**Background**

Our customers are hobby beginners who want aerial pictures without a large or costly aircraft. We need a foldable camera quadcopter drone that travels in a jacket or small bag, flies from our existing 2.4 GHz handset and sends live pictures to a phone over Wi-Fi. We are a consumer-goods maker with our own tool room, presses and assembly lines; regional suppliers offer moulding, die casting, stamping, turning, heading, sintering, extrusion, rubber, textiles and electronics.

**Goals**

- Build 200,000 a year at a works cost of no more than €15, battery included.
- Hover for 9 minutes on no more than 13 W from a 3.7 V supply.
- Weigh 100 g ready to fly. The camera is the only payload.
- Aim the camera anywhere from level to straight down before take-off.
- Fold and unfold by hand, with each arm held at both ends of its travel.
- Change the battery without tools, with no way to insert it upside down.

**Constraints**

- Folded, with propellers fitted and turned lengthwise: no more than 185 × 105 × 65 mm.
- Open, with propellers turning: within a 290 mm square.
- Withstand a 22 N knock at any rotor, from below or sideways against the end of the arm's travel.
- Recharge from a 5 V USB port that gives 500 mA.
- Shut down the drives within 0.5 s if a propeller is blocked.
- Use in dry air from 0 to 40 °C. Never charge the battery below freezing.

**Design reasoning**

**What the brief asks of the rotors**

I size on an estimated 115 g, because the 100 g target looks hard to reach. Each rotor must then lift 0.115 × 9.81 / 4 = 0.28 N in hover, with some margin for climbing.

Cost points to small brushed motors. Brushless ones last longer, but each needs a three-phase controller. An 8 × 16 mm coreless motor driving a propeller directly suits a diameter of about 55 mm. At equal lift, ideal power is inversely proportional to diameter, so a 115 mm propeller needs less than half as much. With the large propellers the four motors take about 11 W in hover and the electronics 1.5 W. With the small ones, even without gear losses, the total would be about 22 W, and a 2.96 Wh cell would be flat in 8 minutes. I choose 115 mm propellers and gears.

**Gearing a fast motor to a slow propeller**

Twelve teeth drive 65 at module 0.3, a ratio of 5.42 on 11.55 mm centres. At full throttle the propeller turns at 7,000 rpm on 4 mN·m, so the motor gives 4 / (5.42 × 0.9) = 0.82 mN·m at 38,000 rpm and takes about 1.2 A. Lift is then an estimated 0.41 N per rotor, or 1.64 N against a weight of 1.13 N: a ratio of 1.45.

The pinion is PA6 and the gear acetal, both moulded. The gear is pressed on a knurled steel shaft, which runs in two oil-filled bronze bushes 25.9 mm apart between centres. The shaft is cold headed, which forms its 3 mm propeller hexagon without milling. Lift passes through the gear's hub to the lower bush.

**Folding four arms into one narrow packet**

If the rear arms folded backward, their rotors would lie near y = −104 mm and the blades would reach −161 mm. With the nose at +62 mm the packet would be 224 mm long. So the front arms fold back by 118° and the rear arms forward by 112.5°.

They must then pass each other. At one level, a half body of 15.4 mm, a 16.4 mm sleeve and a 23.4 mm pod add up to 55 mm a side, or 110 mm overall. That is too wide. I set the front arms 16.6 mm higher, so their pods pass 2.3 mm above the rear sleeves. The front arms fold first. The front pods carry no feet, because the rear arms fold under them; the craft stands on four belly feet and the two rear pods.

Open, the rotors stand about 139 to 141 mm apart across and 143 mm along, which leaves at least 23 mm between neighbouring propeller discs.

**An arm that survives a knock**

Each arm is an ABS channel, open underneath, so one straight pull of the mould forms it and the motor leads lie inside. Its flanks are 1.5 mm thick and run from the knuckle to the motor tower. The longer rear arm governs. Ten millimetres from the pivot, the 22 N knock gives 22 × 58 = 1,276 N·mm. The section modulus there is about 44 mm³, so the stress is 29 MPa, against a yield of about 42 MPa.

Two braces tie the flanks to the hinge hub. If the hub alone takes the moment, a corner of these braces may reach yield, so this needs a test. Before that, the braces must be made thicker, unless a sum shows that the thrust face above the knuckle takes enough of the moment.

Sideways, the open front arm bears on the shell up to 8.6 mm from its pivot. Its hinge post then takes about 22 × (57 − 8.6) / 8.6 = 124 N. If this acts at the middle of the arm's hub, 5.5 mm above the shelf, the hollow 6 mm post sees about 36 MPa as a plain cantilever. The top cover also holds its upper end.

**Holding the arms open**

A wave washer presses each knuckle against the shell with 4 N to take up the play. Friction alone would let an arm drift, so an acetal finger drops into a notch at each end of the travel. I estimate 85 mN·m of holding torque open and 30 folded, both to be tested. The notch flanks rise at 35°, because the leaning finger digs in as the arm folds.

**Three shells around a sliding battery**

The middle frame carries the battery tunnel, the flight board and the front hinges. The belly cover closes the rear hinges and holds the video board, and the top cover closes the front hinges. Walls are 1.0 to 1.2 mm thick to save mass.

At 200,000 a year, injection moulding suits every plastic piece. It asks for draft and for openings that lie in the direction of pull. The frame's latch windows and the space under its bridge are therefore formed through the floor, without sliding cores.

The battery slides in from the tail. A pinch on its side latches frees it, and the same pinch gives the grip to pull it out. An off-centre rib on its lid blocks it when upside down.

The camera turns on trunnions with squeezed rubber rings. A servo would add cost and mass for an angle that is set before take-off.

**Power, leads and a blocked propeller**

The cell is a bought 800 mAh pouch. The controller limits each motor to 1.7 A, so with the electronics the peak is about 7.3 A. Three 3 A pins a pole carry 9 A.

Shunts on the flight board show a blocked motor, and the controller stops all drives after 0.3 s at the current limit.

A charger in the pack draws 0.26 A from USB. It reads the cell's thermistor and works only from 0 to 45 °C. Its socket lies in the pack's front face, which the frame covers, so the pack must come out to charge.

Each motor's two 0.6 mm leads run down a duct in the tower, along the arm and round the hinge post, then through a slack loop to a keyed plug. Pegs under the floor pinch the rear leads. The camera's ribbon has its own loop for tilting.

**Assembly and repair**

1. Press a pinion on each motor, press bushes and motors into the arms, add shafts and large gears, then close each arm.
2. Stake the front fingers to the frame, turn it over, and set the rear arms and washers.
3. Fit the belly cover with its fingers, video board and camera, using four screws.
4. Turn the craft upright. Add front washers and arms, flight board, grille and lamps, and plug in the leads.
5. Fit the top cover with three screws from below, then the propellers and the battery.

With the battery out, removing those three screws opens the board bay. A motor cannot pass the gear until the gear is pressed off its shaft, so a worn motor means changing the arm.

**Check against the brief**

- **Folded size: met.** 167 × 93 × 57.5 mm with the blades lengthwise, against 185 × 105 × 65 mm.
- **Open size: met without guards.** 256 × 258 mm with the propellers turning, inside the 290 mm square. The guards may stand no more than about 16 mm beyond the blade tips.
- **Mass: missed.** Shells 25 g, arms 55, boards and camera 9, battery 23, and screws and wire 3 make about 115 g, and four propeller guards at an estimated 2 g each bring it to 123 g. With walls already at 1.0 to 1.2 mm and the arms sized for the knock, I see no cheap cure, so I need your answer before release: can you accept the extra 23 g?
- **Hover: power missed with the guards on, time to be tested.** At 13 W, 80% of 2.96 Wh lasts 10.9 minutes. The sizing gives about 12.5 W at 115 g. Rotor power grows with weight to the power 1.5, so 123 g takes 11 × 1.11 + 1.5 = 13.7 W, which lasts 10.4 minutes. Your answer on mass must cover this extra 0.7 W too.
- **Supply: met.** One 3.7 V cell.
- **Handset and live pictures: to be tested.** The flight board's receiver must be matched to your handset, and the Wi-Fi pictures tried with both radios working.
- **22 N knock: to be tested,** at the hub braces, at the shells around the hinges and at both ends of the fold.
- **Camera angle: met** for range, 0 to 90° down. Whether the rings hold the angle in flight is to be tested.
- **Arms held at both ends: to be tested.**
- **Battery change: met.** No tools, and the lid's rib keeps it out upside down: 12.7 + 1.4 = 14.1 mm will not enter a 12.9 mm mouth. The latches' release force is to be tested.
- **USB charging: met.** 0.26 A of the port's 0.5 A, but 0.8 / 0.26 means more than three hours.
- **Blocked propeller: to be tested.** The controller is set to 0.3 s.
- **Temperature: flight to be tested.** The charger stays off below 0 °C.
- **Volume:** every plastic piece suits moulding at 200,000 a year. Output is to be tested on the line.
- **Cost: not costed.** Brushed motors, moulded gears and a hand-set camera serve it, but a priced parts list with battery, guards and assembly must be held against the €15 before release.

I accept brush wear and unsealed gears as the price of a light, cheap craft. I cannot accept the open propellers of the model that follows, which may cut a beginner's fingers or face. Safety round the propellers is therefore missed. Before release each needs a clip-on guard that comes off for folding; with all four on, the craft must still fit the 290 mm square and hover for 9 minutes.

The guard's shape and its clip have still to be worked out. A full hoop round a front propeller would cross above the body and the arm, so it could not drop off past them; a bow round the outside could, but it leaves the inner side open. The clip must come off by hand, yet keep the guard out of the blades after a knock.

design.py (build123d, millimetres) builds the pieces and their assembly, and ends with product, the parts list, where each made piece names the folder of its shop programs. Its other words: bodies: what moves as one, the first standing still; joins: how the copies of a body hold; joints: a tree, each at 0 in the pose drawn; after: joints that move first; holds_by: the pair that keeps a setting, or hand, or load; stops: copies that meet at the end of a range; couples: gears, screws, belts and cables; cables: drawn only; order: each copy with the way it comes from, and how far; show: about six seconds of the product at work; comes_out: pulls right out; bends: pressed aside as the other moves; limbs: a latch, tab or flap that bends as part of its piece; yearly: how many are made in a year; spec: the ratings, loads, sizes and flows of such a product; drives: what moves each axis; balances: it walks, flies, swims or balances. Part 1 of 2:

FILE: design.py
"""Folding camera quadcopter: three body shells, four geared arms, a tilting camera and a slide-in battery."""

import functools
import math

from build123d import *


# Mouldings
wall, plate, web_t = 1.1, 1.0, 1.2
draft, rib_draft = 1.0, 0.5  # degrees
play = 0.2  # between mouldings that move
body_screw = dict(d=1.7, length=6, head=3.2, high=1.4, pilot=1.35, clear=1.9, boss=3.5)
arm_screw = dict(d=1.4, length=5, head=2.7, high=1.15, pilot=1.1, clear=1.6, boss=3.1)
board_screw = dict(arm_screw, length=4)
prop_screw = dict(d=1.6, length=4, head=3.2, high=1.3, pitch=0.35, clear=1.8)  # ISO 7045

# Arms: x runs from the pivot to the rotor, z = 0 is the seam to the gear cover and round the knuckle
front_pivot, front_reach, front_angle, front_fold = (22, 34), 57, 34, 118  # folded, the pod lies at the hull
rear_pivot, rear_reach, rear_angle, rear_fold = (16.5, -36), 68, -37.5, 112.5  # folded, the shaft tower lies at the front arm
front_arm_z, rear_arm_z = 26.5, 9.9  # the arms pass each other when folded
knuckle_r, post_d, hub_d, cover_hub_d = 8.2, 6, 9.2, 8.5
land_d, land_h = 12, 0.15  # thrust face of the shell over a knuckle
washer_bore, washer_d, washer_h = 6.4, 10, 0.5  # wave washer under the knuckle, as fitted
sleeve_end = [(-34.8, 7.3), (-31.8, 4.8)]  # clipped corner, measured from the rotor
sleeve_h, sleeve_depth, sleeve_bevel = 5.5, 2.5, 0.6  # heights
neck_w, neck_h = 9.2, 4.3  # height
flank_t, brace_l, brace_t = 1.5, 8, 2.2  # the flanks run at full depth from the knuckle to the motor tower, and two braces tie them to the hub
channel_end = [(-37.5, 7.35), (-31.8, 3.6)]  # inside, the flanks turn more gently to the neck
pod_r, pod_h, pod_depth = 11.7, 4.6, 8.8  # heights
pod_side = [(-21.3, 4.9), (-19, 7.6), (-7.6, 11.6)]  # measured from the rotor
pod_screw = (-9.6, 9)  # from the rotor; the gear cover's bays round the screws stay 0.5 clear of the teeth
sleeve_screw = -40  # from the rotor
hump_r, hump_h, hump_slope = (6.8, 4.2), 1.8, 30  # height
lead_window, lead_window_h = 68, 3  # half angle and height of the slot for the motor leads
notch_depth, notch_ramp, notch_flare = 0.9, 35, 0.6  # the flanks rise gently from the rim's tangent, because the leaning finger digs in as an arm folds
key_at, corner_key, key_depth = (0, 70, -70), -18.4, 1.2  # ribs that locate the gear cover; two more, in the pod's clipped corners, face the body
foot_d = 6.4

# Rotor drive, in the arm's coordinates
module, pinion_teeth, gear_teeth, shift, backlash = 0.3, 12, 65, 0.3, 0.1
centres = module * (pinion_teeth + gear_teeth) / 2
motor_d, motor_l, motor_shaft_d, motor_shaft_l, motor_z = 8, 16, 1, 3.8, -4.7  # 816 coreless motor
motor_tower_d, motor_tower_h, socket_z = 10.6, 13.3, -3.5  # heights
crush_ribs, crush, seat_play = 6, 0.1, 0.15  # pointed ribs that the motor, the bushes and the switch's plunger flatten
vent_d, vent_circle, vents = 1.3, 5.2, 6
tag_room, duct_w, duct_l = 0.8, 1.9, 6.3  # for the leads, from the motor's axis
motor_lead_d = 0.6  # 28 AWG
shaft_tower_d, shaft_tower_h, shaft_tower_z = 6.6, 23.5, -4.4  # heights
gusset_h = 19
bush_d, bush_l, bush_bore = 4, 2, 2
shaft_d, shaft_foot_d, hex_af, hex_h, thread_depth = 1.96, 1.8, 3, 5, 3.6
gear_z, gear_hub_d, gear_hub_h, gear_face, gear_rim, spokes = -7.2, 4, 2.6, 1.6, 1.1, 6
pinion_z, pinion_face = -7.4, 2.4
tight, gear_tight = 0.04, 0.08  # interference of plugs and over the motor's knurl; over the rotor shaft's knurl

# Propeller: z = 0 rests on the shaft's head. Rows: radius, leading edge y and z, trailing edge y and z, thickness
blade = [(0, 4.2, 0.2, -4.2, 0.2, 2.4), (4, 4.9, 0.9, -4.6, -0.7, 2.2), (8, 6, 1.5, -6.6, -1.8, 1.7), (12, 7.2, 1.7, -9, -2.9, 1.4),
         (16, 8, 1.8, -10.9, -3.6, 1.25), (20, 8.1, 1.8, -11, -3.7, 1.15), (24, 7.8, 1.8, -10.1, -3.3, 1.1), (60, 5.2, 1.8, -1.7, 0.7, 0.8)]
blade_step, prop_r, tip_r = 4, 57.5, 3
camber, edge_land = 0.05, 0.55
oval_l, oval_w, oval_h, prop_hub_d, prop_hub_h = 11, 6.4, 2.5, 5.6, 4
prop_angles = {"front right": 131, "front left": 60, "rear right": 52, "rear left": 132}  # from +x

# Levels of the body
belly_z = rear_arm_z - sleeve_depth - play - plate
floor_z = rear_arm_z + sleeve_h + play
shelf_z = front_arm_z - sleeve_depth - play - plate
rim_z = front_arm_z + sleeve_h + play

# Top cover: right halves of its contours, from the nose to the tail; the fifth and sixth point bow the waist
canopy_rim = [(11.8, 62.5), (24, 52.5), (27, 27), (19.8, 16.5), (18.4, -18), (18, -46), (15, -58.3), (11.3, -61), (0, -62.5)]
canopy_edge = [(11.4, 61.4), (22.9, 51.9), (25.8, 27.3), (18.9, 16.8), (17.6, -18), (17.2, -46), (14.3, -57.8), (10.9, -60.4), (0, -61.8)]
canopy_knee = [(10.8, 58.6), (17.8, 50.4), (19.8, 27.6), (16.8, 16.8), (16.2, -18), (15.8, -45.5), (12.2, -57), (9.8, -59), (0, -60)]
canopy_top = [(7.5, 51), (10.5, 45), (12.6, 28), (12.6, 16.5), (12.8, -18), (12.4, -44), (7.2, -53.6), (5.8, -54.8), (0, -55)]
skirt_z, edge_z, knee_z, top_z = 33.1, 34, 36, 41
crown_z, crown_along, crown_across = 40, 950, 95  # height and radii of the back
panel = [(8.4, 54), (11.6, 46), (11.6, -42), (9, -56)]
panel_h, panel_slope = 0.4, 30  # height
button_y, button_d, button_travel = 33.3, 9, 0.2
collar_z, button_float = 37.2, 0.3  # with this much room between the button's flange and the collar
stem_d, stem_grip = 4.9, 3  # the button is a cap, pressed on the switch's plunger
seam_merge, seam_tabs, tab_depth = -36, (18, -12, -32), 1.2  # the inner wall that closes on the frame runs into the skirt here; tabs inside the frame's wall
roof_x, roof_y = 8, (-2, -8, -14)  # ribs over the battery's nose: front end, foot and head of their ramp

# Body frame and belly cover
hull_w, chin_w, hull_wall = 15.4, 13.8, 1.2  # half widths
hull_back, waist_y, wall_front, chin_y, hull_front, shelf_back = -50, 21, 29, 33, 44.5, 10
hip = [(hull_w, -21), (23, -27.7), (22.3, -59), (11, -61)]
hip_r = (4, 7.5)  # its front and rear corner
keel_tail = [(20.8, -55.6), (15, -59.4), (11, -60.9)]
bridge_y, bridge_l, bridge_screw = -46.25, 5.5, (0, -45.6)  # over the battery's mouth
floor_windows = [(0, 24.5, 25, 11), (0, 11.5, 11, 5), (0, 33.5, 10, 4.5)]  # under the flight board; under the battery the floor is open only below the bridge
guide_y, guide_h = (1, -9, -16), 1.6  # floor ribs that lead the battery's nose to the pins: front end, throat and mouth of their funnel
lead_clip, clip_d, clip_h = (9.6, -10), 1.6, 3  # two pegs under the floor pinch each rear motor's leads
lead_hole, lead_hole_size = (10.7, 6.6), (6.2, 6.4)
belly_screw = (9.2, 39.5)  # inside the front feet
post_seat_z = 28.2  # where the top cover's bosses stand in the front posts
belly_vents = [(5, 3.2, -24, 15), (5, 3.2, -6, 15), (7, 3.2, 12, 15), (5, 3.2, 28, 11)]  # count, pitch, middle y, length
grille_w, grille_z, grille_slots = 18, 24.8, 5
lamp_along, lamp_z, lamp_w, lamp_d = 0.7, 29.1, 6, 5.2  # on the nose's clipped corners

# Detent finger: x runs out from the pivot through its nose
nose_r, nose_preload, finger_l, finger_h = 1, 0.5, 13.5, 2.8
nose_at = knuckle_r - notch_depth + nose_r / math.cos(math.radians(notch_ramp)) - nose_preload
finger_tip, finger_root, finger_lean, root_r = 1.3, 2.6, 2.4, 1.5
finger_pegs, peg_d, stake_d, stake_h = [(14.4, 15.5), (18.4, 15.5)], 2, 2.9, 0.4

# Camera: the origin is its pivot
camera_at = (0, 53.5, 13.5)
camera_w, camera_h, camera_back, camera_front, lens_y = 16.4, 13, -5, 7.2, 8
trunnion_d, trunnion_x, cheek_x, cheek_t, cheek_l, lug_l = 4, 11.8, 9, 1.2, 8, 4
sensor_w, sensor_l, lens_d, ribbon_w = 8.5, 4.5, 6, 6.6
camera_peg, camera_peg_d = (6, 3.6), 1.4

# Battery pack: the origin is the middle of its front seam
pack_at = (0, 2, 25.3)
pack_w, tray_h, lid_h = 11.4, 8.7, 4  # half width; the tray lies on the frame's floor
pack = [(pack_w - 1, 0), (pack_w, -1), (pack_w, -58.4), (8.6, -60.7), (8.6, -62.9), (5, -63.4)]
cell_size, cell_y = (20, 42, 10), -36.5  # a 102040 cell with the protection board at its front end
key_x, key_h = 4.5, 1.4  # a rib on the lid passes a notch in the lintel: upside down, the pack is too tall for the mouth
latch_bow, latch_t = [(8.4, -62.9), (11, -62.6), (14, -60)], 1.3  # outer face of a side latch, from its root round the tail's corner
barb_y, barb_l, barb_h, latch_press = -50, 3, 1.25, 7  # the barb reaches 0.9 into the tunnel's window; a pinch of 6 N frees it
grip_y, grip_top, grip_h = (-54, -56.5, -59), 3, 1.3  # ribs for finger and thumb
poles, pole_pitch, header_body = 6, 2.54, 8.5  # 2.54 mm header, three pins for each pole
usb_w = 8.6  # notch for a USB Micro-B socket, in the face that the frame covers

# Boards
flight_z, flight_t = 24.5, 0.8
flight_outline = [(11.3, 50), (11.3, 32), (13.3, 24), (13.3, 8.8), (8.5, 8.8), (8.5, 3.3)]
flight_screws = [(8.7, 33), (-8.7, 33), (0, 16.2)]
header_y = 6.3
motor_sockets = {"front right": (7.9, 40.5, 90), "front left": (-7.9, 40.5, 270), "rear right": (9.4, 12.2, 0), "rear left": (-9.4, 12.2, 0)}
lamp_sockets, feed_socket = [(2.6, 40.3, 90), (-2.6, 40.3, 270)], (0, 10.6, 0)
barometer_at, barometer_size = (0, 28.2), (2.5, 2, 1)
foam_w, foam_t, foam_r, foam_window = 5, 1.5, 0.6, (2.6, 2.1)
aerial_at, aerial_hole = (-11.3, 25), 0.7
switch_size, plunger_d, plunger_h = (4.5, 4.5, 3), 2.5, 4
video_z, video_t, video_size, video_y = 9.8, 0.8, (25, 42), 14
video_screws, video_socket, ribbon_y = [(10.3, -0.5), (-10.3, 24.5)], (10.2, 6, 90), 30
charge_z, charge_t, charge_screw = -4.2, 0.8, (7.5, -5)
charge_outline = [(9.6, -1.2), (10.1, -1.7), (10.1, -13.9)]
charge_leads, charge_hole = {"plus": (8, -9.4), "minus": (-8, -9.4), "thermistor": (-6, -9.4)}, 0.7
charge_lamp, lamp_hole = (5.6, -12.4), 1
ph = dict(pitch=2, side=1.95, w=4.5, h=6, mated=8, pin=0.5, tail=3.4, hole=0.75, back=0.55)  # JST PH, 2 A
pico = dict(pitch=1.25, side=1.5, w=3.2, h=4.2, mated=5.7, pin=0.32, tail=2.3, hole=0.5, back=-0.45)  # Molex PicoBlade, 1 A

UP = (Align.CENTER, Align.CENTER, Align.MIN)
DOWN = (Align.CENTER, Align.CENTER, Align.MAX)
CUT = Mode.SUBTRACT


def tan(degrees):
    return math.tan(math.radians(degrees))


def polar(r, degrees):
    return r * math.cos(math.radians(degrees)), r * math.sin(math.radians(degrees))


def level(z):
    return Plane.XY.offset(z)


def both(points):
    """The points and their images on the left side."""
    return [(side * x, y) for x, y in points for side in (1, -1)]


def beside(half, side):
    """An anticlockwise outline on the right side, or its image on the left."""
    return shape([(side * x, y) for x, y in half[::side]])


def pole_row(count, pitch):
    return [((k - (count - 1) / 2) * pitch, 0) for k in range(count)]


def whole(half):
    """A closed outline from its right half, which runs from front to back."""
    return [*half[::-1], *[(-x, y) for x, y in half if x]]


def about_x(half):
    """A closed outline from its half on +y, which runs toward +x."""
    return [*[(x, -y) for x, y in half], *half[::-1]]


def inset(points, by):
    """An anticlockwise outline moved inward."""
    moved = []
    for a, b, c in zip([points[-1], *points], points, [*points[1:], points[0]]):
        p, q = (Vector(b) - Vector(a)).normalized(), (Vector(c) - Vector(b)).normalized()
        step = Vector(-p.Y - q.Y, p.X + q.X) * (by / (1 + p.dot(q)))
        moved.append((b[0] + step.X, b[1] + step.Y))
    return moved


def shape(points):
    with BuildSketch() as sketch:
        Polygon(*points, align=None)
    return sketch.sketch


def oblong(x, y, w, l, r=0):
    with BuildSketch() as sketch:
        with Locations((x, y)):
            RectangleRounded(w, l, r) if r else Rectangle(w, l)
    return sketch.sketch


def hip_plan(front):
    """The floor's outline: the front points, then the hips with their round corners."""
    with BuildSketch() as sketch:
        Polygon(*whole([*front, *hip[1:]]), align=None)
        for corner, r in zip(hip[1:], hip_r):
            fillet(sketch.vertices().filter_by_position(Axis.Y, corner[1] - 0.1, corner[1] + 0.1), r)
    return sketch.sketch


def drafted(sketch, start, end, taper=draft):
    """The sketch drawn from one height to another, up or down; it narrows on its way."""
    solids = [Solid.extrude_taper(f if f.normal_at().Z > 0 else -f, (0, 0, abs(end - start)), taper) for f in sketch.faces()]
    return [(s if end > start else s.mirror(Plane.XY)).moved(Pos(0, 0, start)) for s in solids]


def bosses(spots, d, start, end, taper=rib_draft, mode=Mode.ADD):
    """Round bosses or cored holes, d across where they start."""
    high = abs(end - start)
    with Locations(*[Location((x, y, start), (0 if end > start else 180, 0, 0)) for x, y in spots]):
        if taper:
            Cone(d / 2, d / 2 - high * tan(taper), high, align=UP, mode=mode)
        else:
            Cylinder(d / 2, high, align=UP, mode=mode)


def holes(spots, d, start, end):
    bosses(spots, d, start, end, 0, CUT)


def on_arm(pivot, angle, x, y):
    """Where a point of a right arm lies in the body's plan."""
    c, s = polar(1, angle)
    return pivot[0] + x * c - y * s, pivot[1] + x * s + y * c


def arm_edge(pivot, reach, angle, side, along, gap=0.05):
    """A point beside the sleeve's flank, along mm from the pivot."""
    corner_x, corner_y = sleeve_end[0]
    return on_arm(pivot, angle, along, side * (knuckle_r + gap + (corner_y - knuckle_r) * along / (reach + corner_x)))


# The detent's nose stands where the back of the knuckle points at half fold, so that left and right arms are alike.
front_nose = front_angle + 180 - front_fold / 2
rear_nose = rear_angle + 180 + rear_fold / 2
front_pegs = [on_arm(front_pivot, front_nose, x, -y) for x, y in finger_pegs]
rear_pegs = [on_arm(rear_pivot, rear_nose, x, y) for x, y in finger_pegs]
lamp_corner = Vector(canopy_rim[1]) - Vector(canopy_rim[0])
lamp_at = Vector(canopy_rim[0]) + lamp_corner * lamp_along
lamp_angle = math.degrees(math.atan2(lamp_corner.X, -lamp_corner.Y))
switch_top = flight_z + flight_t + switch_size[2] + plunger_h
roof_z = pack_at[2] + lid_h + play


# ---------------------------------------------------------------- arms


def sleeve_plan(reach, less=0, end=sleeve_end):
    """The knuckle and the wide part of an arm."""
    r = knuckle_r - less
    corners = inset(about_x([(-knuckle_r, knuckle_r), (0, knuckle_r), *[(reach + x, y) for x, y in end]]), less)[2:-2]
    with BuildSketch() as sketch:
        with BuildLine():
            Polyline((0, -r), *corners, (0, r))
            ThreePointArc((0, r), (-r, 0), (0, -r))
        make_face()
    return sketch.sketch


def neck_plan(reach, less=0, start=sleeve_end[1][0] - 3, end=-centres - 2):
    """From inside the sleeve to the motor tower; start and end are measured from the rotor."""
    return oblong(reach + (start + end) / 2, 0, end - start, neck_w - 2 * less)


def outboard(reach, x=0):
    """All of an arm's plan that lies beyond x."""
    return oblong(x + reach / 2, 0, reach, 4 * knuckle_r)


def pod_plan(x, less=0):
    """The drop-shaped pod round a rotor at x."""
    r = pod_r - less
    corners = inset(about_x([*pod_side, (0, pod_r), (pod_r, pod_r)]), less)
    side = [(x + u, -v) for u, v in corners[:len(pod_side)]]
    with BuildSketch() as sketch:
        with BuildLine():
            Polyline((x, r), *side[::-1], *[(u, -v) for u, v in side], (x, -r))
            ThreePointArc((x, -r), (x + r, 0), (x, r))
        make_face()
    return sketch.sketch


def hump_plan(reach, less=0):
    """The swelling that joins the two towers."""
    big, small = (r - less for r in hump_r)
    lean = math.degrees(math.acos((big - small) / centres))
    (ax, ay), (bx, by), motor = polar(big, lean), polar(small, lean), reach - centres
    with BuildSketch() as sketch:
        with BuildLine():
            Line((motor + ax, -ay), (reach + bx, -by))
            ThreePointArc((reach + bx, -by), (reach + small, 0), (reach + bx, by))
            Line((reach + bx, by), (motor + ax, ay))
            ThreePointArc((motor + ax, ay), (motor - big, 0), (motor + ax, -ay))
        make_face()
    return sketch.sketch


def lead_window_plan(r):
    return shape([polar(r, 180 + lead_window * k / 2) for k in (-2, -1, 0, 1, 2)] + [(0, 0)])


def pod_screws(x):
    return [(x + pod_screw[0], side * pod_screw[1]) for side in (1, -1)]


def ribbed_seat(x, d, mouth, stop):
    """A drafted seat whose pointed ribs stand straight, so that they centre and grip a can or bush of diameter d."""
    way, wide = math.copysign(1, stop - mouth), d + 2 * seat_play + 2 * abs(stop - mouth) * tan(rib_draft) / 3
    with BuildPart() as seat:
        bosses([(x, 0)], wide, mouth, stop)
        for k in range(crush_ribs):
            for z, half in ((mouth + 0.4 * way, 0.25), (stop, 0.4)):
                with BuildSketch(level(z)):
                    with Locations(Pos(x, 0) * Rot(0, 0, 360 * (k + 0.5) / crush_ribs) * Pos(d / 2 - crush, 0)):
                        Polygon((0, 0), (0.5, -half), (0.5, half), align=None)
            loft(mode=CUT)
        bosses([(x, 0)], wide + 0.3, mouth, mouth + 0.4 * way, 30)
    return seat.part


def arm(reach):
    """An arm with its pod, open underneath."""
    motor, motor_top, cap = reach - centres, motor_z + motor_l, motor_z + motor_l + tag_room
    with BuildPart() as part:
        # Sleeve, pod and neck
        add(drafted(sleeve_plan(reach), 0, sleeve_h))
        chamfer(part.faces().sort_by(Axis.Z)[-1].edges(), sleeve_bevel)
        add(drafted(pod_plan(reach), 0, pod_h))
        chamfer(part.faces().filter_by(Plane.XY).filter_by_position(Axis.Z, pod_h - 0.1, pod_h + 0.1).edges(), sleeve_bevel / 2)
        add(drafted(neck_plan(reach, end=pod_side[0][0] + 1), 0, neck_h))
        add(drafted(hump_plan(reach), pod_h, pod_h + hump_h, hump_slope))
        add(drafted(oblong(motor - duct_l / 2, 0, duct_l + 2 * wall, duct_w + 2 * wall, 1.2), pod_h - wall, motor_tower_h, rib_draft))
        add(drafted(sleeve_plan(reach) & outboard(reach), 0, -sleeve_depth))
        add(drafted(neck_plan(reach), 0, -sleeve_depth))
        add(drafted(pod_plan(reach, plate + 0.05) & oblong(reach + corner_key - 0.6, 0, 1.2, neck_w + 3), 0, -key_depth, 3))
        # Hollow; the neck's flanks run on through the pod to the motor tower
        with BuildPart(mode=Mode.PRIVATE) as pod_room:
            add(drafted(pod_plan(reach, wall) & outboard(reach, reach + corner_key), 0, pod_h - wall))
            add(drafted(hump_plan(reach, wall), pod_h - wall, pod_h + hump_h - wall, hump_slope / 2))
            add(drafted(neck_plan(reach, -0.1, end=-centres - 1.9), pod_h + hump_h, 0, rib_draft), mode=CUT)
        add(pod_room.part, mode=CUT)
        add(drafted(sleeve_plan(reach, flank_t, channel_end), -sleeve_depth, sleeve_h - wall, rib_draft), mode=CUT)
        add(drafted(neck_plan(reach, flank_t, end=-centres), -sleeve_depth, neck_h - wall, rib_draft), mode=CUT)
        add(drafted(lead_window_plan(1.5 * knuckle_r), 0, lead_window_h, 3), mode=CUT)
        # Motor tower, shaft tower and the web between them
        bosses([(motor, 0)], motor_tower_d, pod_h + wall, motor_tower_h)
        chamfer(part.faces().sort_by(Axis.Z)[-1].edges(), 0.3)
        bosses([(motor, 0)], motor_tower_d - 0.05, pod_h + wall, socket_z)
        bosses([(reach, 0)], shaft_tower_d, pod_h + wall, shaft_tower_h)
        bosses([(reach, 0)], shaft_tower_d - 0.3, pod_h + wall, shaft_tower_z)
        add(web(reach))
        add(drafted(oblong(reach - centres / 2 + 1, 0, centres - motor_d + 1, web_t), pod_h + wall, socket_z + 1, rib_draft))
        # Ribbed motor seat with its stop, lead duct and vents
        add(ribbed_seat(motor, motor_d, socket_z, motor_top), mode=CUT)
        holes([(motor, 0)], motor_d - 1.3, motor_top, cap)
        add(drafted(oblong(motor - duct_l / 2 - 0.1, 0, duct_l, duct_w + 0.3), socket_z, cap, rib_draft), mode=CUT)
        holes([on_arm((motor, 0), 30 + 360 * k / vents, vent_circle / 2, 0) for k in range(vents)], vent_d, cap, motor_tower_h)
        # Ribbed bush seats
        middle = (shaft_tower_z + shaft_tower_h) / 2
        for end, way in ((shaft_tower_z, 1), (shaft_tower_h, -1)):
            add(ribbed_seat(reach, bush_d, end, end + way * bush_l), mode=CUT)
            bosses([(reach, 0)], bush_d - 0.5, end, middle, mode=CUT)
        # Hinge hub with its braces, under which the leads pass; screw bosses and the keys for the gear cover
        bosses([(0, 0)], hub_d + 0.1, sleeve_h - wall, 0)
        root, flank = hub_d / 2 - 0.1, knuckle_r - 0.5
        brace = [(0, root - brace_t), (brace_l + brace_t, flank - brace_t / 2), (brace_l, flank), (0, root)]
        for side in (1, -1):
            add(drafted(shape([(x, side * y) for x, y in brace[::side]]), sleeve_h - wall, 0, rib_draft))
        bosses([(0, 0)], post_d + play + 0.1, 0, sleeve_h, mode=CUT)
        bosses([(0, 0)], post_d + 0.8, sleeve_h, sleeve_h - 0.4, 45, CUT)
        bosses([(reach + sleeve_screw, 0)], arm_screw["boss"] + 0.1, sleeve_h - wall, 0)
        bosses([(reach + sleeve_screw, 0)], arm_screw["pilot"] + 0.04, 0, sleeve_h - wall, mode=CUT)
        bosses(pod_screws(reach), arm_screw["boss"], pod_h - wall / 2, 0)
        bosses(pod_screws(reach), arm_screw["pilot"] + 0.04, 0, pod_h, mode=CUT)
        holes(pod_screws(reach), 1.9, pod_h - 0.5, pod_h)
        for turn in key_at:
            place = Pos(reach, 0) * Rot(0, 0, turn) * Pos(pod_r, 0)
            add(drafted(place * oblong(-1.35, 0, 1.8, 1.6), pod_h - wall / 2, 0, rib_draft))
            add(drafted(place * oblong(-plate - 0.6, 0, wall, 1.4), 0, -key_depth, 3))
    return part.part


def web(reach):
    """The gusset from the motor tower up the shaft tower."""
    foot, start, end = pod_h + wall, reach - centres + motor_d / 2, reach - bush_d / 2
    with BuildPart() as part:
        add(drafted(oblong((start + end) / 2, 0, end - start, web_t + 0.1), foot, gusset_h, rib_draft))
        split(bisect_by=Plane((start + wall, 0, motor_tower_h - wall), z_dir=(-2, 0, 1)), keep=Keep.BOTTOM)
    return part.part


def cover_plan(reach, less=flank_t + 0.1):
    """What lies between the arm's flanks; its tip rests in the gear cover's notch."""
    return sleeve_plan(reach, less, channel_end) + neck_plan(reach, less, end=pod_side[0][0] + 2)


def notch_plan(fold, depth):
    """The two V notches in the back of a knuckle, one for each end of its travel."""
    with BuildSketch() as sketch:
        with PolarLocations(knuckle_r - depth, 2, 180 - fold / 2, fold, endpoint=True):
            Polygon((0, 0), (2, -2 / tan(notch_ramp)), (2, 2 / tan(notch_ramp)), align=None)
    return sketch.sketch


def arm_cover(reach, fold):
    """The plate that closes an arm from below; the back of its knuckle carries the two detent notches."""
    screw, top = [(reach + sleeve_screw, 0)], plate - sleeve_depth
    with BuildPart() as part:
        add(drafted(sleeve_plan(reach), 0, -sleeve_depth))
        chamfer(part.faces().sort_by(Axis.Z)[0].edges(), sleeve_bevel / 2)
        add(drafted(sleeve_plan(reach, 2 * wall), 0, top), mode=CUT)
        extrude(outboard(reach, -0.1), amount=-sleeve_depth, mode=CUT)
        extrude(Pos(0, 0, top) * (cover_plan(reach) & outboard(reach, -0.1)), amount=-plate)
        # Hinge hub over the wave washer's pocket, and the sunk screw seat
        pocket = washer_h - play - sleeve_depth
        bosses([(0, 0)], 2 * (knuckle_r - flank_t - 0.3), top, pocket + wall)
        bosses([(0, 0)], cover_hub_d, pocket + wall, 0)
        holes([(0, 0)], post_d + play + 0.05, 0, -sleeve_depth)
        bosses([(0, 0)], washer_d + 0.6, -sleeve_depth, pocket, 10, CUT)
        bosses([(0, 0)], post_d + 0.8, pocket, pocket + 0.4, 45, CUT)
        bosses(screw, arm_screw["head"] + 2.3, top, 0)
        holes(screw, arm_screw["head"] + 0.3, -sleeve_depth, -1.2)
        holes(screw, arm_screw["clear"], -sleeve_depth, 0)
        extrude(notch_plan(fold, notch_depth), amount=-sleeve_depth, mode=CUT)
        # The notches flare at the bottom, to lead the finger's nose in
        add(drafted(notch_plan(fold, notch_depth + notch_flare), -sleeve_depth, 0.5 - sleeve_depth, 45), mode=CUT)
    return part.part


def scallop(x, y, more=0):
    """The bay in the gear cover's wall for the screw at x, y."""
    across = arm_screw["head"] + 0.6 + 2 * more
    return oblong(x, y + math.copysign(3, y), across, across + 6, across / 2 - 0.05)


def neck_notch():
    """In the gear cover's wall, for the arm's flanks."""
    tip = pod_side[0][0]
    return drafted(neck_plan(0, -0.1, end=tip + 3) + oblong(tip - 0.3, 0, 2, 2 * neck_w), 0, -sleeve_depth - 0.05)


def gear_cover(foot):
    """The cup under a pod, with the rotor's axis at the origin."""
    floor = plate - pod_depth
    with BuildPart() as part:
        add(drafted(pod_plan(0), 0, -pod_depth))
        chamfer(part.faces().sort_by(Axis.Z)[0].edges(), sleeve_bevel)
        add(drafted(pod_plan(0, plate), 0, floor), mode=CUT)
        add(neck_notch(), mode=CUT)
        # Screw seats in scallops of the wall
        with BuildPart(mode=Mode.PRIVATE) as ears:
            for x, y in pod_screws(0):
                add(drafted(scallop(x, y, plate), floor - 0.3, 0, rib_draft))
            add(drafted(pod_plan(0, wall / 2), 0, -pod_depth), mode=Mode.INTERSECT)
        add(ears.part)
        for x, y in pod_screws(0):
            add(drafted(scallop(x, y), -pod_depth, -1.3, rib_draft), mode=CUT)
        holes(pod_screws(0), arm_screw["clear"], 0, -pod_depth)
        # Rib under the motor's rim, air holes, and room for the motor's shaft
        add(drafted(oblong(-centres - motor_d / 2 + 0.7, 0, wall, 3), floor, motor_z - 0.1, rib_draft))
        with BuildSketch(level(floor)):
            with Locations((-centres - 0.5, 4.3), (-centres - 0.5, -4.3), (-centres - 6, 0), (-centres, 0)):
                Circle(1.3)
        extrude(amount=-plate, mode=CUT)
        if foot:
            bosses([(0, 0)], foot_d, -pod_depth, -foot, 15)
            bosses([(0, 0)], foot_d - 2 * wall, floor, wall - foot, 15, CUT)
    return part.part


def make_front_arm():
    return arm(front_reach)


def make_rear_arm():
    return arm(rear_reach)


def make_front_arm_cover():
    return arm_cover(front_reach, front_fold)


def make_rear_arm_cover():
    return arm_cover(rear_reach, rear_fold)


def make_front_gear_cover():
    """Without a foot: the rear arm folds under it."""
    return gear_cover(0)


def make_rear_gear_cover():
    return gear_cover(rear_arm_z)


def make_detent_finger():
    """A tapered acetal spring whose nose is drawn into the knuckle's notches by its preload, as it is before fitting; only its root lies on the shell."""
    # The nose rides 0.7 out of a notch. It clicks in when the arm is pushed to its stop, and holds it open with about 85 N mm and folded with 30.
    (_, (x, y)), face = finger_pegs, knuckle_r + 0.1
    root, rim = face + finger_lean, y - finger_l
    with BuildPart() as part:
        with BuildSketch(level(play)) as spring:
            with Locations((nose_at - nose_r, 0)):
                SlotOverall(face + finger_tip - nose_at + nose_r, 2 * nose_r, align=(Align.MIN, Align.CENTER))
            Polygon((face, 0), (face + finger_tip, 0), (root + finger_root, finger_l), (x, finger_l), (x, y), (root, y), (root, finger_l), align=None)
            fillet(spring.vertices().sort_by_distance((root + finger_root, finger_l, play))[0], root_r)
        extrude(amount=finger_h - 2 * play)
        with BuildSketch() as pad:
            Polygon((root, finger_l), (x + rim, finger_l), (x + rim, y + rim), (root + finger_root, y + rim), (root, y), align=None)
            fillet(pad.vertices().group_by(Axis.X)[-1], 1)
        extrude(amount=finger_h)
        holes(finger_pegs, peg_d, 0, finger_h)
    return part.part


def make_wave_washer():
    """It presses the knuckle on the thrust face of the shell above."""
    with BuildPart() as part:
        Cylinder(washer_d / 2, washer_h, align=UP)
        holes([(0, 0)], washer_bore, 0, washer_h)
    return part.part


def staked_pegs(spots, z):
    """Pegs for a detent finger, as they are after hot staking: swollen to fill its holes, and headed."""
    bosses(spots, peg_d, z, z + finger_h, 0)
    bosses(spots, stake_d, z + finger_h, z + finger_h + stake_h, 0)


# ---------------------------------------------------------------- rotor drive


def teeth(count, profile_shift):
    """Involute teeth of 20 degrees, one of them on +x."""
    pitch = module * count / 2
    base, root, tip = pitch * math.cos(math.radians(20)), pitch - (1.25 - profile_shift) * module, pitch + (1 + profile_shift) * module
    involute = lambda r: math.degrees(math.sqrt((r / base) ** 2 - 1) - math.acos(base / r))
    thick = module * (math.pi / 2 + 2 * profile_shift * tan(20)) - backlash / 2
    half = lambda r: math.degrees(thick / 2 / pitch) + involute(pitch) - involute(max(r, base))
    start = max(root, base)
    with BuildSketch() as sketch:
        with BuildLine():
            for k in range(count):
                at = 360 * k / count
                for side in (-1, 1):
                    ThreePointArc(*[polar(r, at + side * half(r)) for r in (start, (start + tip) / 2, tip)])
                    if root < start:
                        Line(*[polar(r, at + side * half(r)) for r in (root, start)])
                Line(polar(tip, at - half(tip)), polar(tip, at + half(tip)))
                Line(polar(root, at + half(root)), polar(root, at + 360 / count - half(root)))
        make_face()
    return sketch.sketch


def make_spur_gear():
    """Spoked, with its hub toward the bush; the flat underside leaves room for the gate's scar."""
    with BuildPart() as part:
        with BuildSketch():
            add(teeth(gear_teeth, -shift))
            Circle(module * gear_teeth / 2 - gear_rim - 0.5, mode=CUT)
            with PolarLocations(0, spokes // 2):
                Rectangle(module * gear_teeth - gear_rim - 1, 1.2)
            Circle(gear_hub_d / 2 + 0.6)
        extrude(amount=gear_face)
        Cylinder(gear_hub_d / 2, gear_hub_h, align=UP)
        holes([(0, 0)], shaft_foot_d - gear_tight, 0, gear_hub_h)
        bosses([(0, 0)], shaft_foot_d + 0.1, gear_hub_h, gear_hub_h - 0.3, 20, CUT)
    return part.part


def make_pinion():
    with BuildPart() as part:
        extrude(teeth(pinion_teeth, shift), amount=pinion_face)
        holes([(0, 0)], motor_shaft_d - tight, 0, pinion_face)
        bosses([(0, 0)], motor_shaft_d + 0.2, pinion_face, pinion_face - 0.3, 30, CUT)
    return part.part


def make_rotor_shaft():
    """Headed: hexagon for the propeller, ground shank, knurled foot for the gear; z = 0 is the foot's end."""
    under_head = shaft_tower_h - gear_z
    with BuildPart() as part:
        Cylinder(shaft_foot_d / 2, gear_hub_h, align=UP)
        chamfer(part.edges().sort_by(Axis.Z)[0], 0.2)
        bosses([(0, 0)], shaft_d, gear_hub_h, under_head, 0)
        with BuildSketch(level(under_head)):
            RegularPolygon(hex_af / 2, 6, major_radius=False)
        extrude(amount=hex_h)
        top, core = under_head + hex_h, prop_screw["d"] - prop_screw["pitch"]
        holes([(0, 0)], prop_screw["d"], top, top - thread_depth)
        holes([(0, 0)], core, top, top - thread_depth - 0.6)
    return part.part


def make_bush():
    with BuildPart() as part:
        Cylinder(bush_d / 2, bush_l, align=UP)
        holes([(0, 0)], bush_bore, 0, bush_l)
    return part.part


def make_motor():
    """The can, with its face on z = 0 and two solder tags on its end cap."""
    with BuildPart() as part:
        Cylinder(motor_d / 2, motor_l, align=UP)
        chamfer(part.edges().filter_by(GeomType.CIRCLE), 0.2)
        with Locations((-1, 0.5, motor_l), (-1, -0.5, motor_l)):
            Box(1, 0.6, 0.7, align=UP)
        holes([(0, 0)], motor_d - 1.4, 1.5, motor_l - 2)
        holes([(0, 0)], motor_shaft_d + 0.04, 0, motor_l - 1)
    return part.part


def make_motor_rotor():
    """Shaft and self-supporting coil."""
    with BuildPart() as part:
        bosses([(0, 0)], motor_shaft_d, -motor_shaft_l, motor_l - 1.1, 0)
        bosses([(0, 0)], motor_d - 1.8, 1.6, motor_l - 2.1, 0)
    return part.part


def blade_lines(hand):
    """From tip to tip: the two end points and the middle point of each section's camber line, in the order of their y, and its thickness. The outer blade tapers straight."""
    inner, outer = blade[-2:]
    steps = (outer[0] - inner[0]) // blade_step
    stations = [*blade[:-1], *[[a + (b - a) * k / steps for a, b in zip(inner, outer)] for k in range(1, steps + 1)]]
    rows = []
    for way, half in ((-1, stations[:0:-1]), (1, stations)):
        for r, lead_y, lead_z, trail_y, trail_z, thick in half:
            rise = camber * (lead_y - trail_y) * min(r / blade[3][0], 1)
            line = [(lead_y, lead_z), ((lead_y + trail_y) / 2, (lead_z + trail_z) / 2 + rise), (trail_y, trail_z)]
            rows.append((sorted((Vector(way * r, way * hand * y, z) for y, z in line), key=lambda p: p.Y), thick))
    return rows


def propeller(hand):
    """hand: 1 lifts when it turns anticlockwise, seen from above."""
    sections = []
    for (a, middle, b), thick in blade_lines(hand):
        land, swell = Vector(0, 0, max(edge_land, thick - 0.7) / 2), Vector(0, 0, thick / 2)
        sections.append(Face(Wire([Edge.make_three_point_arc(a + land, middle + swell, b + land), Edge.make_line(b + land, b - land),
                                   Edge.make_three_point_arc(b - land, middle - swell, a - land), Edge.make_line(a - land, a + land)])))
    with BuildPart() as part:
        loft(sections)
        # Rounded tips
        lead, trail = (hand * (blade[-2][k] + (blade[-1][k] - blade[-2][k]) * (prop_r - tip_r - blade[-2][0]) / (blade[-1][0] - blade[-2][0])) for k in (1, 3))
        with BuildSketch(level(-prop_hub_h)):
            with PolarLocations(0, 2):
                with Locations((prop_r, (lead + trail) / 2)):
                    Rectangle(2 * tip_r + 0.2, 6 * tip_r)
                    RectangleRounded(4 * tip_r, abs(lead - trail) + 0.4, tip_r + 0.4, align=(Align.MAX, Align.CENTER), mode=CUT)
        extrude(amount=2 * prop_hub_h, mode=CUT)
        # Oval crown, and the hub under it
        with BuildSketch(level(0)):
            Ellipse(oval_l / 2, oval_w / 2)
        with BuildSketch(level(oval_h)):
            Ellipse(oval_l / 2 - 0.2, oval_w / 2 - 0.2)
        loft()
        bosses([(0, 0)], prop_hub_d, 0, -prop_hub_h, draft)
        with BuildSketch():
            RegularPolygon(hex_af / 2 + 0.03, 6, major_radius=False)
        extrude(amount=-prop_hub_h, mode=CUT)
        bosses([(0, 0)], hex_af + 0.8, -prop_hub_h, 0.5 - prop_hub_h, 45, CUT)
        holes([(0, 0)], prop_screw["clear"], 0, oval_h)
        holes([(0, 0)], prop_screw["head"] + 0.4, wall, oval_h + 1)
    return part.part


def make_propeller_a():
    return propeller(-1)


def make_propeller_b():
    return propeller(1)


# ---------------------------------------------------------------- body


def contour(half, z, less=0):
    """One contour of the top cover: straight round the shoulders, curved along the waist and the tail."""
    right = [(x, y, z) for x, y in inset(whole(half), less)[:len(half)][::-1]]
    left = [(-x, y, z) for x, y, z in right]
    with BuildLine() as line:
        Polyline(*left[3::-1], *right[:4])
        Bezier(*right[3:7])
        Line(right[6], right[7])
        ThreePointArc(right[7], right[8], left[7])
        Line(left[7], left[6])
        Bezier(*left[6:2:-1])
    return Face(Wire(line.edges()))


def crown(z):
    """All that lies under the back, which is bowed both ways."""
    half, axis = canopy_rim[2][0] + 5, Axis((0, 0, z - crown_along), (1, 0, 0))
    sag = crown_across - math.sqrt(crown_across ** 2 - half ** 2)
    with BuildPart() as part:
        with BuildSketch(Plane.XZ) as section:
            with BuildLine():
                ThreePointArc((-half, z - sag), (0, z), (half, z - sag))
                Polyline((half, z - sag), (half, floor_z), (-half, floor_z), (-half, z - sag))
            make_face()
        revolve(section.sketch.rotate(axis, -5), axis, 10)
    return part.part


@functools.cache
def canopy(depth=0):
    """The top cover as a solid; with a depth, what lies that far under its skin."""
    rows = [(canopy_rim, rim_z - depth, depth - 0.02 * bool(depth)), (canopy_rim, skirt_z - 0.3 * depth, depth + 0.05),
            *[(half, z - 0.85 * depth, 0.8 * depth) for half, z in ((canopy_edge, edge_z), (canopy_knee, knee_z), (canopy_top, top_z))]]
    with BuildPart() as part:
        loft([contour(*row) for row in rows], ruled=True)
        add(crown(crown_z - 0.95 * depth), mode=Mode.INTERSECT)
    return part.part


def raised_panel(depth=0):
    """The centre panel as a solid that stands in the back; with a depth, the room under it."""
    base = knee_z - depth
    with BuildPart() as part:
        add(drafted(shape(inset(whole(panel), depth - (crown_z - 1 - base) * tan(panel_slope) * (not depth))), base, top_z, draft if depth else panel_slope))
        add(crown(crown_z + panel_h - depth), mode=Mode.INTERSECT)
    return part.part


def make_top_cover():
    bridge_screws, button, outer, inner = [bridge_screw], [(0, button_y)], hull_w - 0.1, hull_w - hull_wall
    bend = (hull_w - chin_w) * (wall_front - waist_y) / (chin_y - waist_y)
    seam_wall = [(inner, hull_back), (hull_w + 3, hull_back), (hull_w + 3, seam_merge), (outer, seam_merge), (outer, waist_y),
                 (outer - bend, wall_front), (inner - bend, wall_front), (inner, waist_y)]
    with BuildPart() as part:
        add(canopy())
        # Raised centre panel
        with BuildPart(mode=Mode.PRIVATE) as raised:
            add(raised_panel())
            add(crown(crown_z - plate / 2), mode=CUT)
        add(raised.part)
        add(canopy(plate), mode=CUT)
        add(raised_panel(plate), mode=CUT)
        # Inner walls that close on the frame's walls and its bridge, ribs over the knuckles, screw bosses, the button's collar
        with BuildPart(mode=Mode.PRIVATE) as inside:
            for side in (1, -1):
                add(drafted(beside(seam_wall, side), top_z, rim_z, rib_draft))
            for x, y in both([(inner - 0.45, y) for y in seam_tabs]):
                add(drafted(oblong(x, y, 2, wall + 0.1), top_z, rim_z, rib_draft))
            for x, y in both([front_pivot]):
                add(drafted(oblong(x, y, wall + 0.1, land_d) + oblong(x, y, land_d, wall + 0.1), top_z, rim_z - land_h, rib_draft))
            add(drafted(oblong(*bridge_screw, 2 * hull_w, wall), top_z, rim_z, rib_draft))
            bosses([*both([front_pivot]), *bridge_screws], body_screw["boss"] + 0.2, top_z, rim_z)
            bosses(button, button_d + 2.8, top_z, collar_z)
            add(canopy(plate / 2), mode=Mode.INTERSECT)
        add(inside.part)
        bosses(both([front_pivot]), body_screw["boss"], rim_z, post_seat_z)
        for x, y in both([(inner - 0.6, y) for y in seam_tabs]):
            add(drafted(oblong(x, y, 1.3, plate), rim_z, rim_z - tab_depth, 3))
        # Ramped ribs press the battery's nose down before it meets the pins
        front, foot, head = roof_y
        with BuildPart(mode=Mode.PRIVATE) as roof:
            for x, y in both([(roof_x, (front + head) / 2)]):
                add(drafted(oblong(x, y, wall + 0.05, front - head), crown_z - 0.7, roof_z, rib_draft))
            split(bisect_by=Plane((0, foot, roof_z), z_dir=(0, 1, 2)))
        add(roof.part)
        holes(both([front_pivot]), body_screw["pilot"], post_seat_z, post_seat_z + 5.4)
        holes(bridge_screws, body_screw["pilot"], rim_z, rim_z + 5.4)
        bosses(button, button_d + 0.6, top_z, collar_z - 1, mode=CUT)
        bosses(button, button_d + 1.3, collar_z, collar_z + 0.5, 45, CUT)
    return part.part


def make_power_button():
    """z = 0 rests on the switch's plunger."""
    flange, top = collar_z - button_float - switch_top, crown_z - button_y ** 2 / 2 / crown_along + panel_h + 0.2 - switch_top
    with BuildPart() as part:
        bosses([(0, 0)], button_d, flange, top, draft)
        chamfer(part.edges().sort_by(Axis.Z)[-1], 0.4)
        bosses([(0, 0)], button_d - 2.6, top, top - 0.25, 60, CUT)
        bosses([(0, 0)], button_d + 2, flange - plate, flange, draft)
        bosses([(0, 0)], button_d - 2 * plate, flange - plate, top - 1.25, draft, CUT)
        # Hollow stem with the ribbed seat for the plunger
        bosses([(0, 0)], stem_d, top - 1.25, -stem_grip)
        add(ribbed_seat(0, plunger_d, -stem_grip, 0), mode=CUT)
        bosses([(0, 0)], plunger_d - 0.5, 0, top - 1.25, mode=CUT)
    return part.part


hull = [(chin_w, hull_front), (chin_w, chin_y), (hull_w, waist_y)]
shelf = [*canopy_rim[:3], (hull_w - wall, shelf_back)]
front_open, rear_open, rear_shut = (front_pivot, front_reach, front_angle, 1), (rear_pivot, rear_reach, rear_angle, -1), (rear_pivot, rear_reach, rear_angle + rear_fold, 1)
nose = [*canopy_rim[:2], arm_edge(*front_open, 8.6), arm_edge(*front_open, 2), arm_edge(*front_open, 2, 2 * hull_wall)]
lamp_places = [Location((side * lamp_at.X, lamp_at.Y, 0), (0, 0, side * (lamp_angle - 90))) for side in (1, -1)]


def hull_room(less):
    """The plan of the battery tunnel and the board bay, open at the tail."""
    return shape(inset(whole([*hull, (hull_w, hull_back - 10)]), less))


def under_bridge(half_width, top):
    """The room under the bridge, which the lower half of the mould forms through the floor."""
    with BuildPart() as part:
        for z in (floor_z, top):
            with BuildSketch(level(z)):
                with Locations((0, bridge_y)):
                    Rectangle(2 * (half_width + (rim_z - z) * tan(rib_draft)), bridge_l + 2 * (rim_z - z) * tan(3))
        loft(ruled=True)
    return part.part


def latch_windows():
    """In the tunnel's walls, for the battery's barbs; the lower half of the mould forms them through the floor."""
    length = barb_l + 1
    return [solid for x, y in both([(hull_w - 0.5, pack_at[1] + barb_y - 0.2 + length / 2)]) for solid in drafted(oblong(x, y, 2.2, length), floor_z, pack_at[2] + 0.4, rib_draft)]


def make_body_frame():
    """The middle shell: hips, battery tunnel, board bay, hinge shelf and nose."""
    floor_top, shelf_top, inside = floor_z + plate, shelf_z + plate, hull_w - hull_wall
    cam_y, cam_z = camera_at[1:]
    with BuildPart() as part:
        # Floor with the hips, and the walls on it
        add(drafted(hip_plan([(hull_w, shelf_back), hip[0]]), floor_z, floor_top))
        chamfer(part.faces().sort_by(Axis.Z)[-1].edges().filter_by(lambda e: e.center().Y < hip[0][1]), 0.3)
        add(drafted(shape(whole([*hull, (hull_w, hull_back)])), floor_z, rim_z, rib_draft))
        # Chin, hinge shelf and nose; the walls beside the hinges stop the arms
        extrude(Pos(0, shelf_back + hull_front / 2, floor_z) * oblong(0, 0, 4 * hull_w, hull_front), amount=shelf_z - floor_z, mode=CUT)
        add(drafted(shape(inset(whole([*hull, (hull_w, shelf_back - wall)]), (shelf_z - floor_z) * tan(rib_draft))), shelf_z, floor_z, rib_draft))
        add(drafted(oblong(0, hull_front, 4 * hull_w, 2 * (hull_front - wall_front)), rim_z, shelf_top, rib_draft), mode=CUT)
        add(drafted(shape(whole(shelf)), shelf_z, shelf_top, rib_draft))
        add(drafted(shape(inset(whole(nose), plate * tan(rib_draft))), shelf_top, rim_z, rib_draft))
        add(drafted(shape(inset(whole([*nose[:3], arm_edge(*front_open, -4)]), hull_wall - 0.07)), rim_z, shelf_top, rib_draft), mode=CUT)
        add(drafted(hull_room(hull_wall - 0.13), rim_z, floor_top, rib_draft), mode=CUT)
        # Bridge over the battery's mouth: its lintel frames the lid and its key; windows catch the latches
        add(under_bridge(inside + 0.5, rim_z))
        add(under_bridge(inside, rim_z - plate), mode=CUT)
        lintel_y = bridge_y - bridge_l / 2 + wall / 2
        add(drafted(oblong(0, lintel_y, 2 * inside + 1, wall) - oblong(key_x, lintel_y, wall + 1.2, 2 * wall), rim_z - plate, roof_z, rib_draft))
        for x, y in both([((pack_w + play + inside + 0.4) / 2, lintel_y)]):
            add(drafted(oblong(x, y, inside + 0.4 - pack_w - play, wall - 0.04), roof_z, roof_z - 2, rib_draft))
        add(latch_windows(), mode=CUT)
        with Locations((0, bridge_y + bridge_l / 2 + 0.5, floor_top - 0.6)):
            Box(2 * pack_w + 1, 3, 1, rotation=(20, 0, 0), align=(Align.CENTER, Align.MIN, Align.MIN), mode=CUT)  # ramp out of the opening under the bridge
        holes([bridge_screw], body_screw["clear"], rim_z - plate, rim_z)
        # Funnel that centres the battery's nose within 0.15, and the clips for the rear motors' leads
        front, throat, mouth = guide_y
        guide = [(pack_w, front), (pack_w, throat), (inside + 0.3, mouth), (inside + 0.3, throat), (pack_w + wall, throat), (pack_w + wall, front)]
        for side in (1, -1):
            add(drafted(beside(guide, side), floor_top, floor_top + guide_h, rib_draft))
        bosses(both([(lead_clip[0] + way * (clip_d / 2 + motor_lead_d), lead_clip[1]) for way in (1, -1)]), clip_d, floor_z, floor_z - clip_h)
        # Battery stop with its buttresses, windows, lead holes, and posts for the flight board with a rib under the rear one
        add(drafted(oblong(0, pack_at[1] + 0.1 + wall / 2, 13, wall), floor_top, flight_z, rib_draft))
        for x, y in both([(4.5, pack_at[1] + 3)]):
            add(drafted(oblong(x, y, wall + 0.1, 5), floor_top, flight_z - 3, rib_draft))
        for window in floor_windows:
            add(drafted(oblong(*window, 1.5), floor_top, floor_z, 3), mode=CUT)
        for x, y in both([lead_hole]):
            add(drafted(oblong(x, y, *lead_hole_size, 1), floor_top, floor_z, 3), mode=CUT)
        add(drafted(oblong(*flight_screws[-1], 2 * inside + 1, wall), floor_top, floor_top + 2.5, rib_draft))
        bosses(flight_screws, arm_screw["boss"] + 0.2, floor_top, flight_z)
        holes(flight_screws, arm_screw["pilot"], flight_z, flight_z - 5)
        # Hinge posts, the rear knuckles' thrust faces and detent pegs
        bosses(both([front_pivot]), post_d + 0.05, shelf_top, rim_z - 0.7)
        bosses(both([front_pivot]), post_d - 0.1, rim_z - 0.7, rim_z - 0.3, 20)
        bosses(both([rear_pivot]), land_d, floor_z, floor_z - land_h, 45)
        bosses(both([front_pivot]), body_screw["boss"] + 0.12, rim_z, post_seat_z, mode=CUT)
        bosses(both([front_pivot]), body_screw["head"] + 0.5, shelf_z, post_seat_z - 1.2, mode=CUT)
        holes(both([front_pivot]), body_screw["clear"], shelf_z, rim_z)
        staked_pegs(both(front_pegs), shelf_top)
        bosses(both([rear_pivot]), post_d + 0.02, floor_z, belly_z + plate + 0.4)
        bosses(both([rear_pivot]), post_d - 0.13, belly_z + plate + 0.4, belly_z + plate, 30)
        bosses(both([belly_screw]), body_screw["boss"] + 0.2, floor_z, belly_z + plate)
        bosses(both([rear_pivot]), body_screw["boss"], belly_z + plate, belly_z, 3)
        bosses(both([rear_pivot, belly_screw]), body_screw["pilot"] + 0.05, belly_z, belly_z + plate + 6, mode=CUT)
        # Upper cheeks of the camera, with the stops for its level position
        for side in (1, -1):
            add(drafted(oblong(side * (cheek_x + cheek_t / 2), cam_y, cheek_t + 0.1, cheek_l), shelf_z, cam_z, rib_draft))
            add(drafted(oblong(side * (cheek_x + 1.8), cam_y + lug_l - 0.7, 2.4, 1.2), shelf_z, cam_z + wall + 0.05, rib_draft))
        with Locations(camera_at):
            Cylinder(trunnion_d / 2 + 0.1, 2 * trunnion_x, rotation=(0, 90, 0), mode=CUT)
        # Notches for the grille and the lamp lenses; ribs behind the grille
        add(drafted(oblong(0, canopy_rim[0][1], grille_w + 0.3, 4), rim_z, grille_z, rib_draft), mode=CUT)
        for side in (1, -1):
            add(drafted(oblong(side * (grille_w / 2 - 1), canopy_rim[0][1] - hull_wall - wall - 1.2, wall, 2), shelf_top, rim_z - 2, rib_draft))
        for place in lamp_places:
            add(drafted(place * oblong(0, 0, lamp_w + 0.25, 4), rim_z, 2 * lamp_z - rim_z, rib_draft), mode=CUT)
    return part.part


keel = [(chin_w - 0.1, hull_front - 0.1), (chin_w - 0.1, chin_y), (hull_w - 0.1, waist_y), (hull_w - 0.1, arm_edge(*rear_shut, 24.7)[1]), arm_edge(*rear_shut, 1),
        arm_edge(*rear_open, 1), arm_edge(*rear_open, 13.6), *keel_tail]
knuckle_gap = [arm_edge(*rear_shut, 4, 3), arm_edge(*rear_shut, 4, -9), arm_edge(*rear_open, 4, -9), arm_edge(*rear_open, 4, 3)]

def make_belly_cover():
    """The bottom shell: rear hinge plates, video bay, camera fork and feet."""
    top, (cam_y, cam_z), feet, hinges = belly_z + plate, camera_at[1:], both([belly_screw]), both([rear_pivot])
    with BuildPart() as part:
        add(drafted(shape(whole(keel)), top, floor_z, rib_draft))
        add(drafted(shape(inset(whole(keel), wall - 0.05)), floor_z, top, rib_draft), mode=CUT)
        add(drafted(shape(whole(knuckle_gap)), floor_z, top, rib_draft), mode=CUT)
        add(drafted(hip_plan([*keel[:4], arm_edge(*rear_shut, 11, -0.2)]), top, belly_z, 10))
        add(drafted(oblong(0, hull_front, 2 * ribbon_w, 4), floor_z, cam_z - 2.5, 3), mode=CUT)
        # Camera fork, with the stops for looking straight down
        for side in (1, -1):
            reach = cam_y + cheek_l / 2 - hull_front + 1
            add(drafted(oblong(side * (cheek_x + 1.65), hull_front - 1 + reach / 2, 3.4, reach), top, belly_z, 3))
            add(drafted(oblong(side * (cheek_x + cheek_t / 2), hull_front - 1 + reach / 2, cheek_t + 0.1, reach), top, cam_z, rib_draft))
            add(drafted(oblong(side * (cheek_x + 1.9), cam_y - wall - 0.65, 2.4, 1.2), top, cam_z - trunnion_d / 2 - 0.4, rib_draft))
        with Locations(camera_at):
            Cylinder(trunnion_d / 2 + 0.1, 2 * trunnion_x, rotation=(0, 90, 0), mode=CUT)
        # Four feet, with a screw sunk in each; the rear ones take the spigots of the hinge posts
        bosses([*feet, *hinges], foot_d + 0.2, belly_z, 0, 3)
        bosses(feet, body_screw["head"] + 0.6, 0, belly_z, mode=CUT)
        bosses(hinges, body_screw["head"] + 0.6, 0, belly_z - wall, mode=CUT)
        bosses(hinges, body_screw["boss"] + 0.1, top, belly_z, 3, CUT)
        bosses(hinges, body_screw["boss"] + 0.7, top, top - 0.3, 45, CUT)
        holes([*feet, *hinges], body_screw["clear"], 0, top)
        # Air slots, and the driver's way to the top cover's rear screw
        for count, pitch, y, length in belly_vents:
            for x, _ in pole_row(count, pitch):
                add(drafted(oblong(x, y, 1.8, length, 0.8), belly_z, top, 3), mode=CUT)
        holes([bridge_screw], body_screw["head"] + 1, belly_z, top)
        # Sockets for the frame's front bosses
        bosses(feet, body_screw["boss"] + 2.5, top, top + 1.2)
        bosses(feet, body_screw["boss"] + 0.35, top + 1.2, top, 3, CUT)
        # Detent pegs and posts for the video board
        staked_pegs(both(rear_pegs), top)
        bosses(video_screws, arm_screw["boss"] + 0.1, top, video_z)
        holes(video_screws, arm_screw["pilot"], video_z, belly_z)
    return part.part


def make_nose_grille():
    """z points forward, and z = 0 is the back of the nose wall."""
    high = rim_z - grille_z - 0.1
    with BuildPart() as part:
        add(drafted(oblong(0, 0, grille_w, high), 0, hull_wall - 0.1))
        add(drafted(oblong(0, 0, grille_w + 2, high), 0, -wall))
        with BuildSketch(level(-wall)):
            with GridLocations(3, 0, grille_slots, 1):
                SlotOverall(high - 2.6, 1.4, rotation=90)
        extrude(amount=wall + hull_wall, mode=CUT)
    return part.part


def make_lamp_lens():
    """z points out, and z = 0 is the back of the nose wall; the socket takes a 3 mm LED."""
    high = 2 * (rim_z - lamp_z) - 0.1
    with BuildPart() as part:
        add(drafted(oblong(0, 0, lamp_w, high), 0, hull_wall))
        add(drafted(oblong(0, 0, lamp_w + 2, high), 0, -wall))
        bosses([(0, 0)], lamp_d, hull_wall, hull_wall + 1.3, 3)
        fillet(part.edges().sort_by(Axis.Z)[-1], 1)
        bosses([(0, 0)], lamp_d, -wall, -2.8, draft)
        holes([(0, 0)], 3.05, -2.8, hull_wall + 0.25)
    return part.part


def make_lamp():
    with BuildPart() as part:
        Cylinder(1.5, 5.16, align=UP)
        fillet(part.edges().sort_by(Axis.Z)[-1], 1.45)
        Cylinder(1.9, 1, align=UP)
        with Locations((1.25, 0), (-1.25, 0)):
            Box(0.5, 0.5, 4, align=DOWN)
    return part.part


# ---------------------------------------------------------------- camera


def camera_plan(less=0):
    return oblong(0, (camera_front + camera_back) / 2, camera_w - 2 * less, camera_front - camera_back - 2 * less, 2 - less)


def make_camera_shell():
    """Half of the housing; the other half is the same, turned over."""
    high, (peg_x, peg_y) = camera_h / 2, camera_peg
    with BuildPart() as part:
        add(drafted(camera_plan(), 0, high))
        fillet(part.faces().sort_by(Axis.Z)[-1].edges(), 1.1)
        # Lens bezel, trunnions and stop lugs
        with Locations((0, (camera_front + lens_y) / 2 - 0.2, 0)):
            Cylinder(lens_d / 2 + 1.4, lens_y - camera_front + 0.8, rotation=(90, 0, 0))
        Cylinder(trunnion_d / 2, 2 * trunnion_x, rotation=(0, 90, 0))
        for side in (1, -1):
            add(drafted(oblong(side * (trunnion_x - 0.7), lug_l / 2, 1.4, lug_l), 0, wall))
        split(bisect_by=Plane.XY)
        add(drafted(camera_plan(wall), 0, high - wall), mode=CUT)
        # The cradle holds the module by its corners, so that the ribbon passes from its lower edge up behind it; peg and its hole
        reach = camera_w / 2 - wall / 2 - ribbon_w / 2
        for side in (1, -1):
            add(drafted(oblong(side * (ribbon_w + reach) / 2, -0.6, reach, wall), high - wall / 2, 0.8, rib_draft))
            add(drafted(oblong(side * (ribbon_w + wall) / 2, (camera_front - wall) / 2 - 0.25, wall, camera_front - wall + 1), high - wall / 2, sensor_w / 2, rib_draft))
        bosses([(peg_x, peg_y), (-peg_x, peg_y)], 3.4, high - wall + 0.1, 0)
        bosses([(peg_x, peg_y)], camera_peg_d, 0, -2, 0)
        holes([(-peg_x, peg_y)], camera_peg_d + 0.1, 0, 2.5)
        add(drafted(oblong(0, (sensor_l + camera_front) / 2 - 0.25, lens_d + 2.4, camera_front - sensor_l - 0.6), high - wall / 2, 0, rib_draft))
        with Locations((0, lens_y - 1, 0)):
            Cylinder(lens_d / 2 + 0.05, 6, rotation=(90, 0, 0), mode=CUT)
        add(drafted(oblong(0, camera_back, ribbon_w, 3), 0, 0.6, 3), mode=CUT)
    return part.part


def make_camera_module():
    with BuildPart() as part:
        Box(sensor_w, sensor_l, sensor_w, align=(Align.CENTER, Align.MIN, Align.CENTER))
        with BuildSketch(Plane.XZ.offset(-sensor_l)):
            Circle(lens_d / 2)
        extrude(amount=sensor_l - lens_y)
        with Locations((0, lens_y, 0)):
            Cone(1, 2.2, 1.2, rotation=(-90, 0, 0), mode=CUT)
    return part.part


def make_friction_ring():
    with BuildPart() as part:
        Torus(trunnion_d / 2 + 0.5, 0.5)
    return part.part


# ---------------------------------------------------------------- battery pack

header_w = poles * pole_pitch
charge_screws = both([charge_screw])


def pack_plan(less=0):
    return shape(inset(whole(pack), less))


def usb_notch():
    return drafted(oblong(0, 0, usb_w, 3), 0, charge_z + charge_t - 0.3)


def socket_notch():
    return drafted(oblong(0, 0, header_w + 0.2, 3), 0, pole_pitch + 0.05)


def latch_plan():
    """A bow from the tail round to the flank, and on to its barb; it bends in until its tip meets the case."""
    face, tip = latch_bow[-1][0], barb_y + barb_l
    inner = inset([*latch_bow, (face, grip_y[0]), (0, grip_y[0]), (latch_bow[0][0], latch_bow[0][1] + 2)], latch_t)[1:3]
    return [*latch_bow, (face, barb_y), (face + barb_h, barb_y), (face + barb_h, barb_y + 0.5), (face - 0.1, tip), (face - 0.8, tip), (face - latch_t, grip_y[0] + 1),
            *inner[::-1], (latch_bow[0][0], latch_bow[0][1] + latch_t)]


def make_battery_tray():
    floor, face = plate - tray_h, latch_bow[-1][0]
    with BuildPart() as part:
        add(drafted(pack_plan(), 0, -tray_h))
        chamfer(part.faces().sort_by(Axis.Z)[0].edges().filter_by(lambda e: e.center().Y > pack[2][1]), 0.5)
        add(drafted(pack_plan(plate), 0, floor), mode=CUT)
        # A bulkhead parts the cell from the charger's pocket; posts for the charge board, notch for its USB socket, hole for its lamp
        add(drafted(oblong(0, cell_y + cell_size[1] / 2 + 0.8, 2 * pack_w - plate, wall), floor, 0, rib_draft))
        bosses(charge_screws, arm_screw["boss"] + 0.1, floor, charge_z)
        holes(charge_screws, arm_screw["pilot"], charge_z, floor - 0.2)
        add(usb_notch(), mode=CUT)
        holes([charge_lamp], lamp_hole, floor, -tray_h)
        # Two latches outside the closed case: the pinch that frees them also pulls the pack
        pad = oblong(face - latch_t / 2, (grip_y[0] + grip_y[-1]) / 2, latch_t, grip_y[0] - grip_y[-1] + wall)
        for side in (1, -1):
            add(drafted(beside(latch_plan(), side), 0, 2 * play - tray_h, rib_draft))
            add(drafted(pad.mirror(Plane.YZ) if side < 0 else pad, 0, grip_top, rib_draft))
            for y in grip_y:
                for end in (2 * play - tray_h, grip_top):
                    add(drafted(oblong(side * (face + grip_h / 2 - 0.25), y, grip_h + 0.5, wall), 0, end, rib_draft))
    return part.part
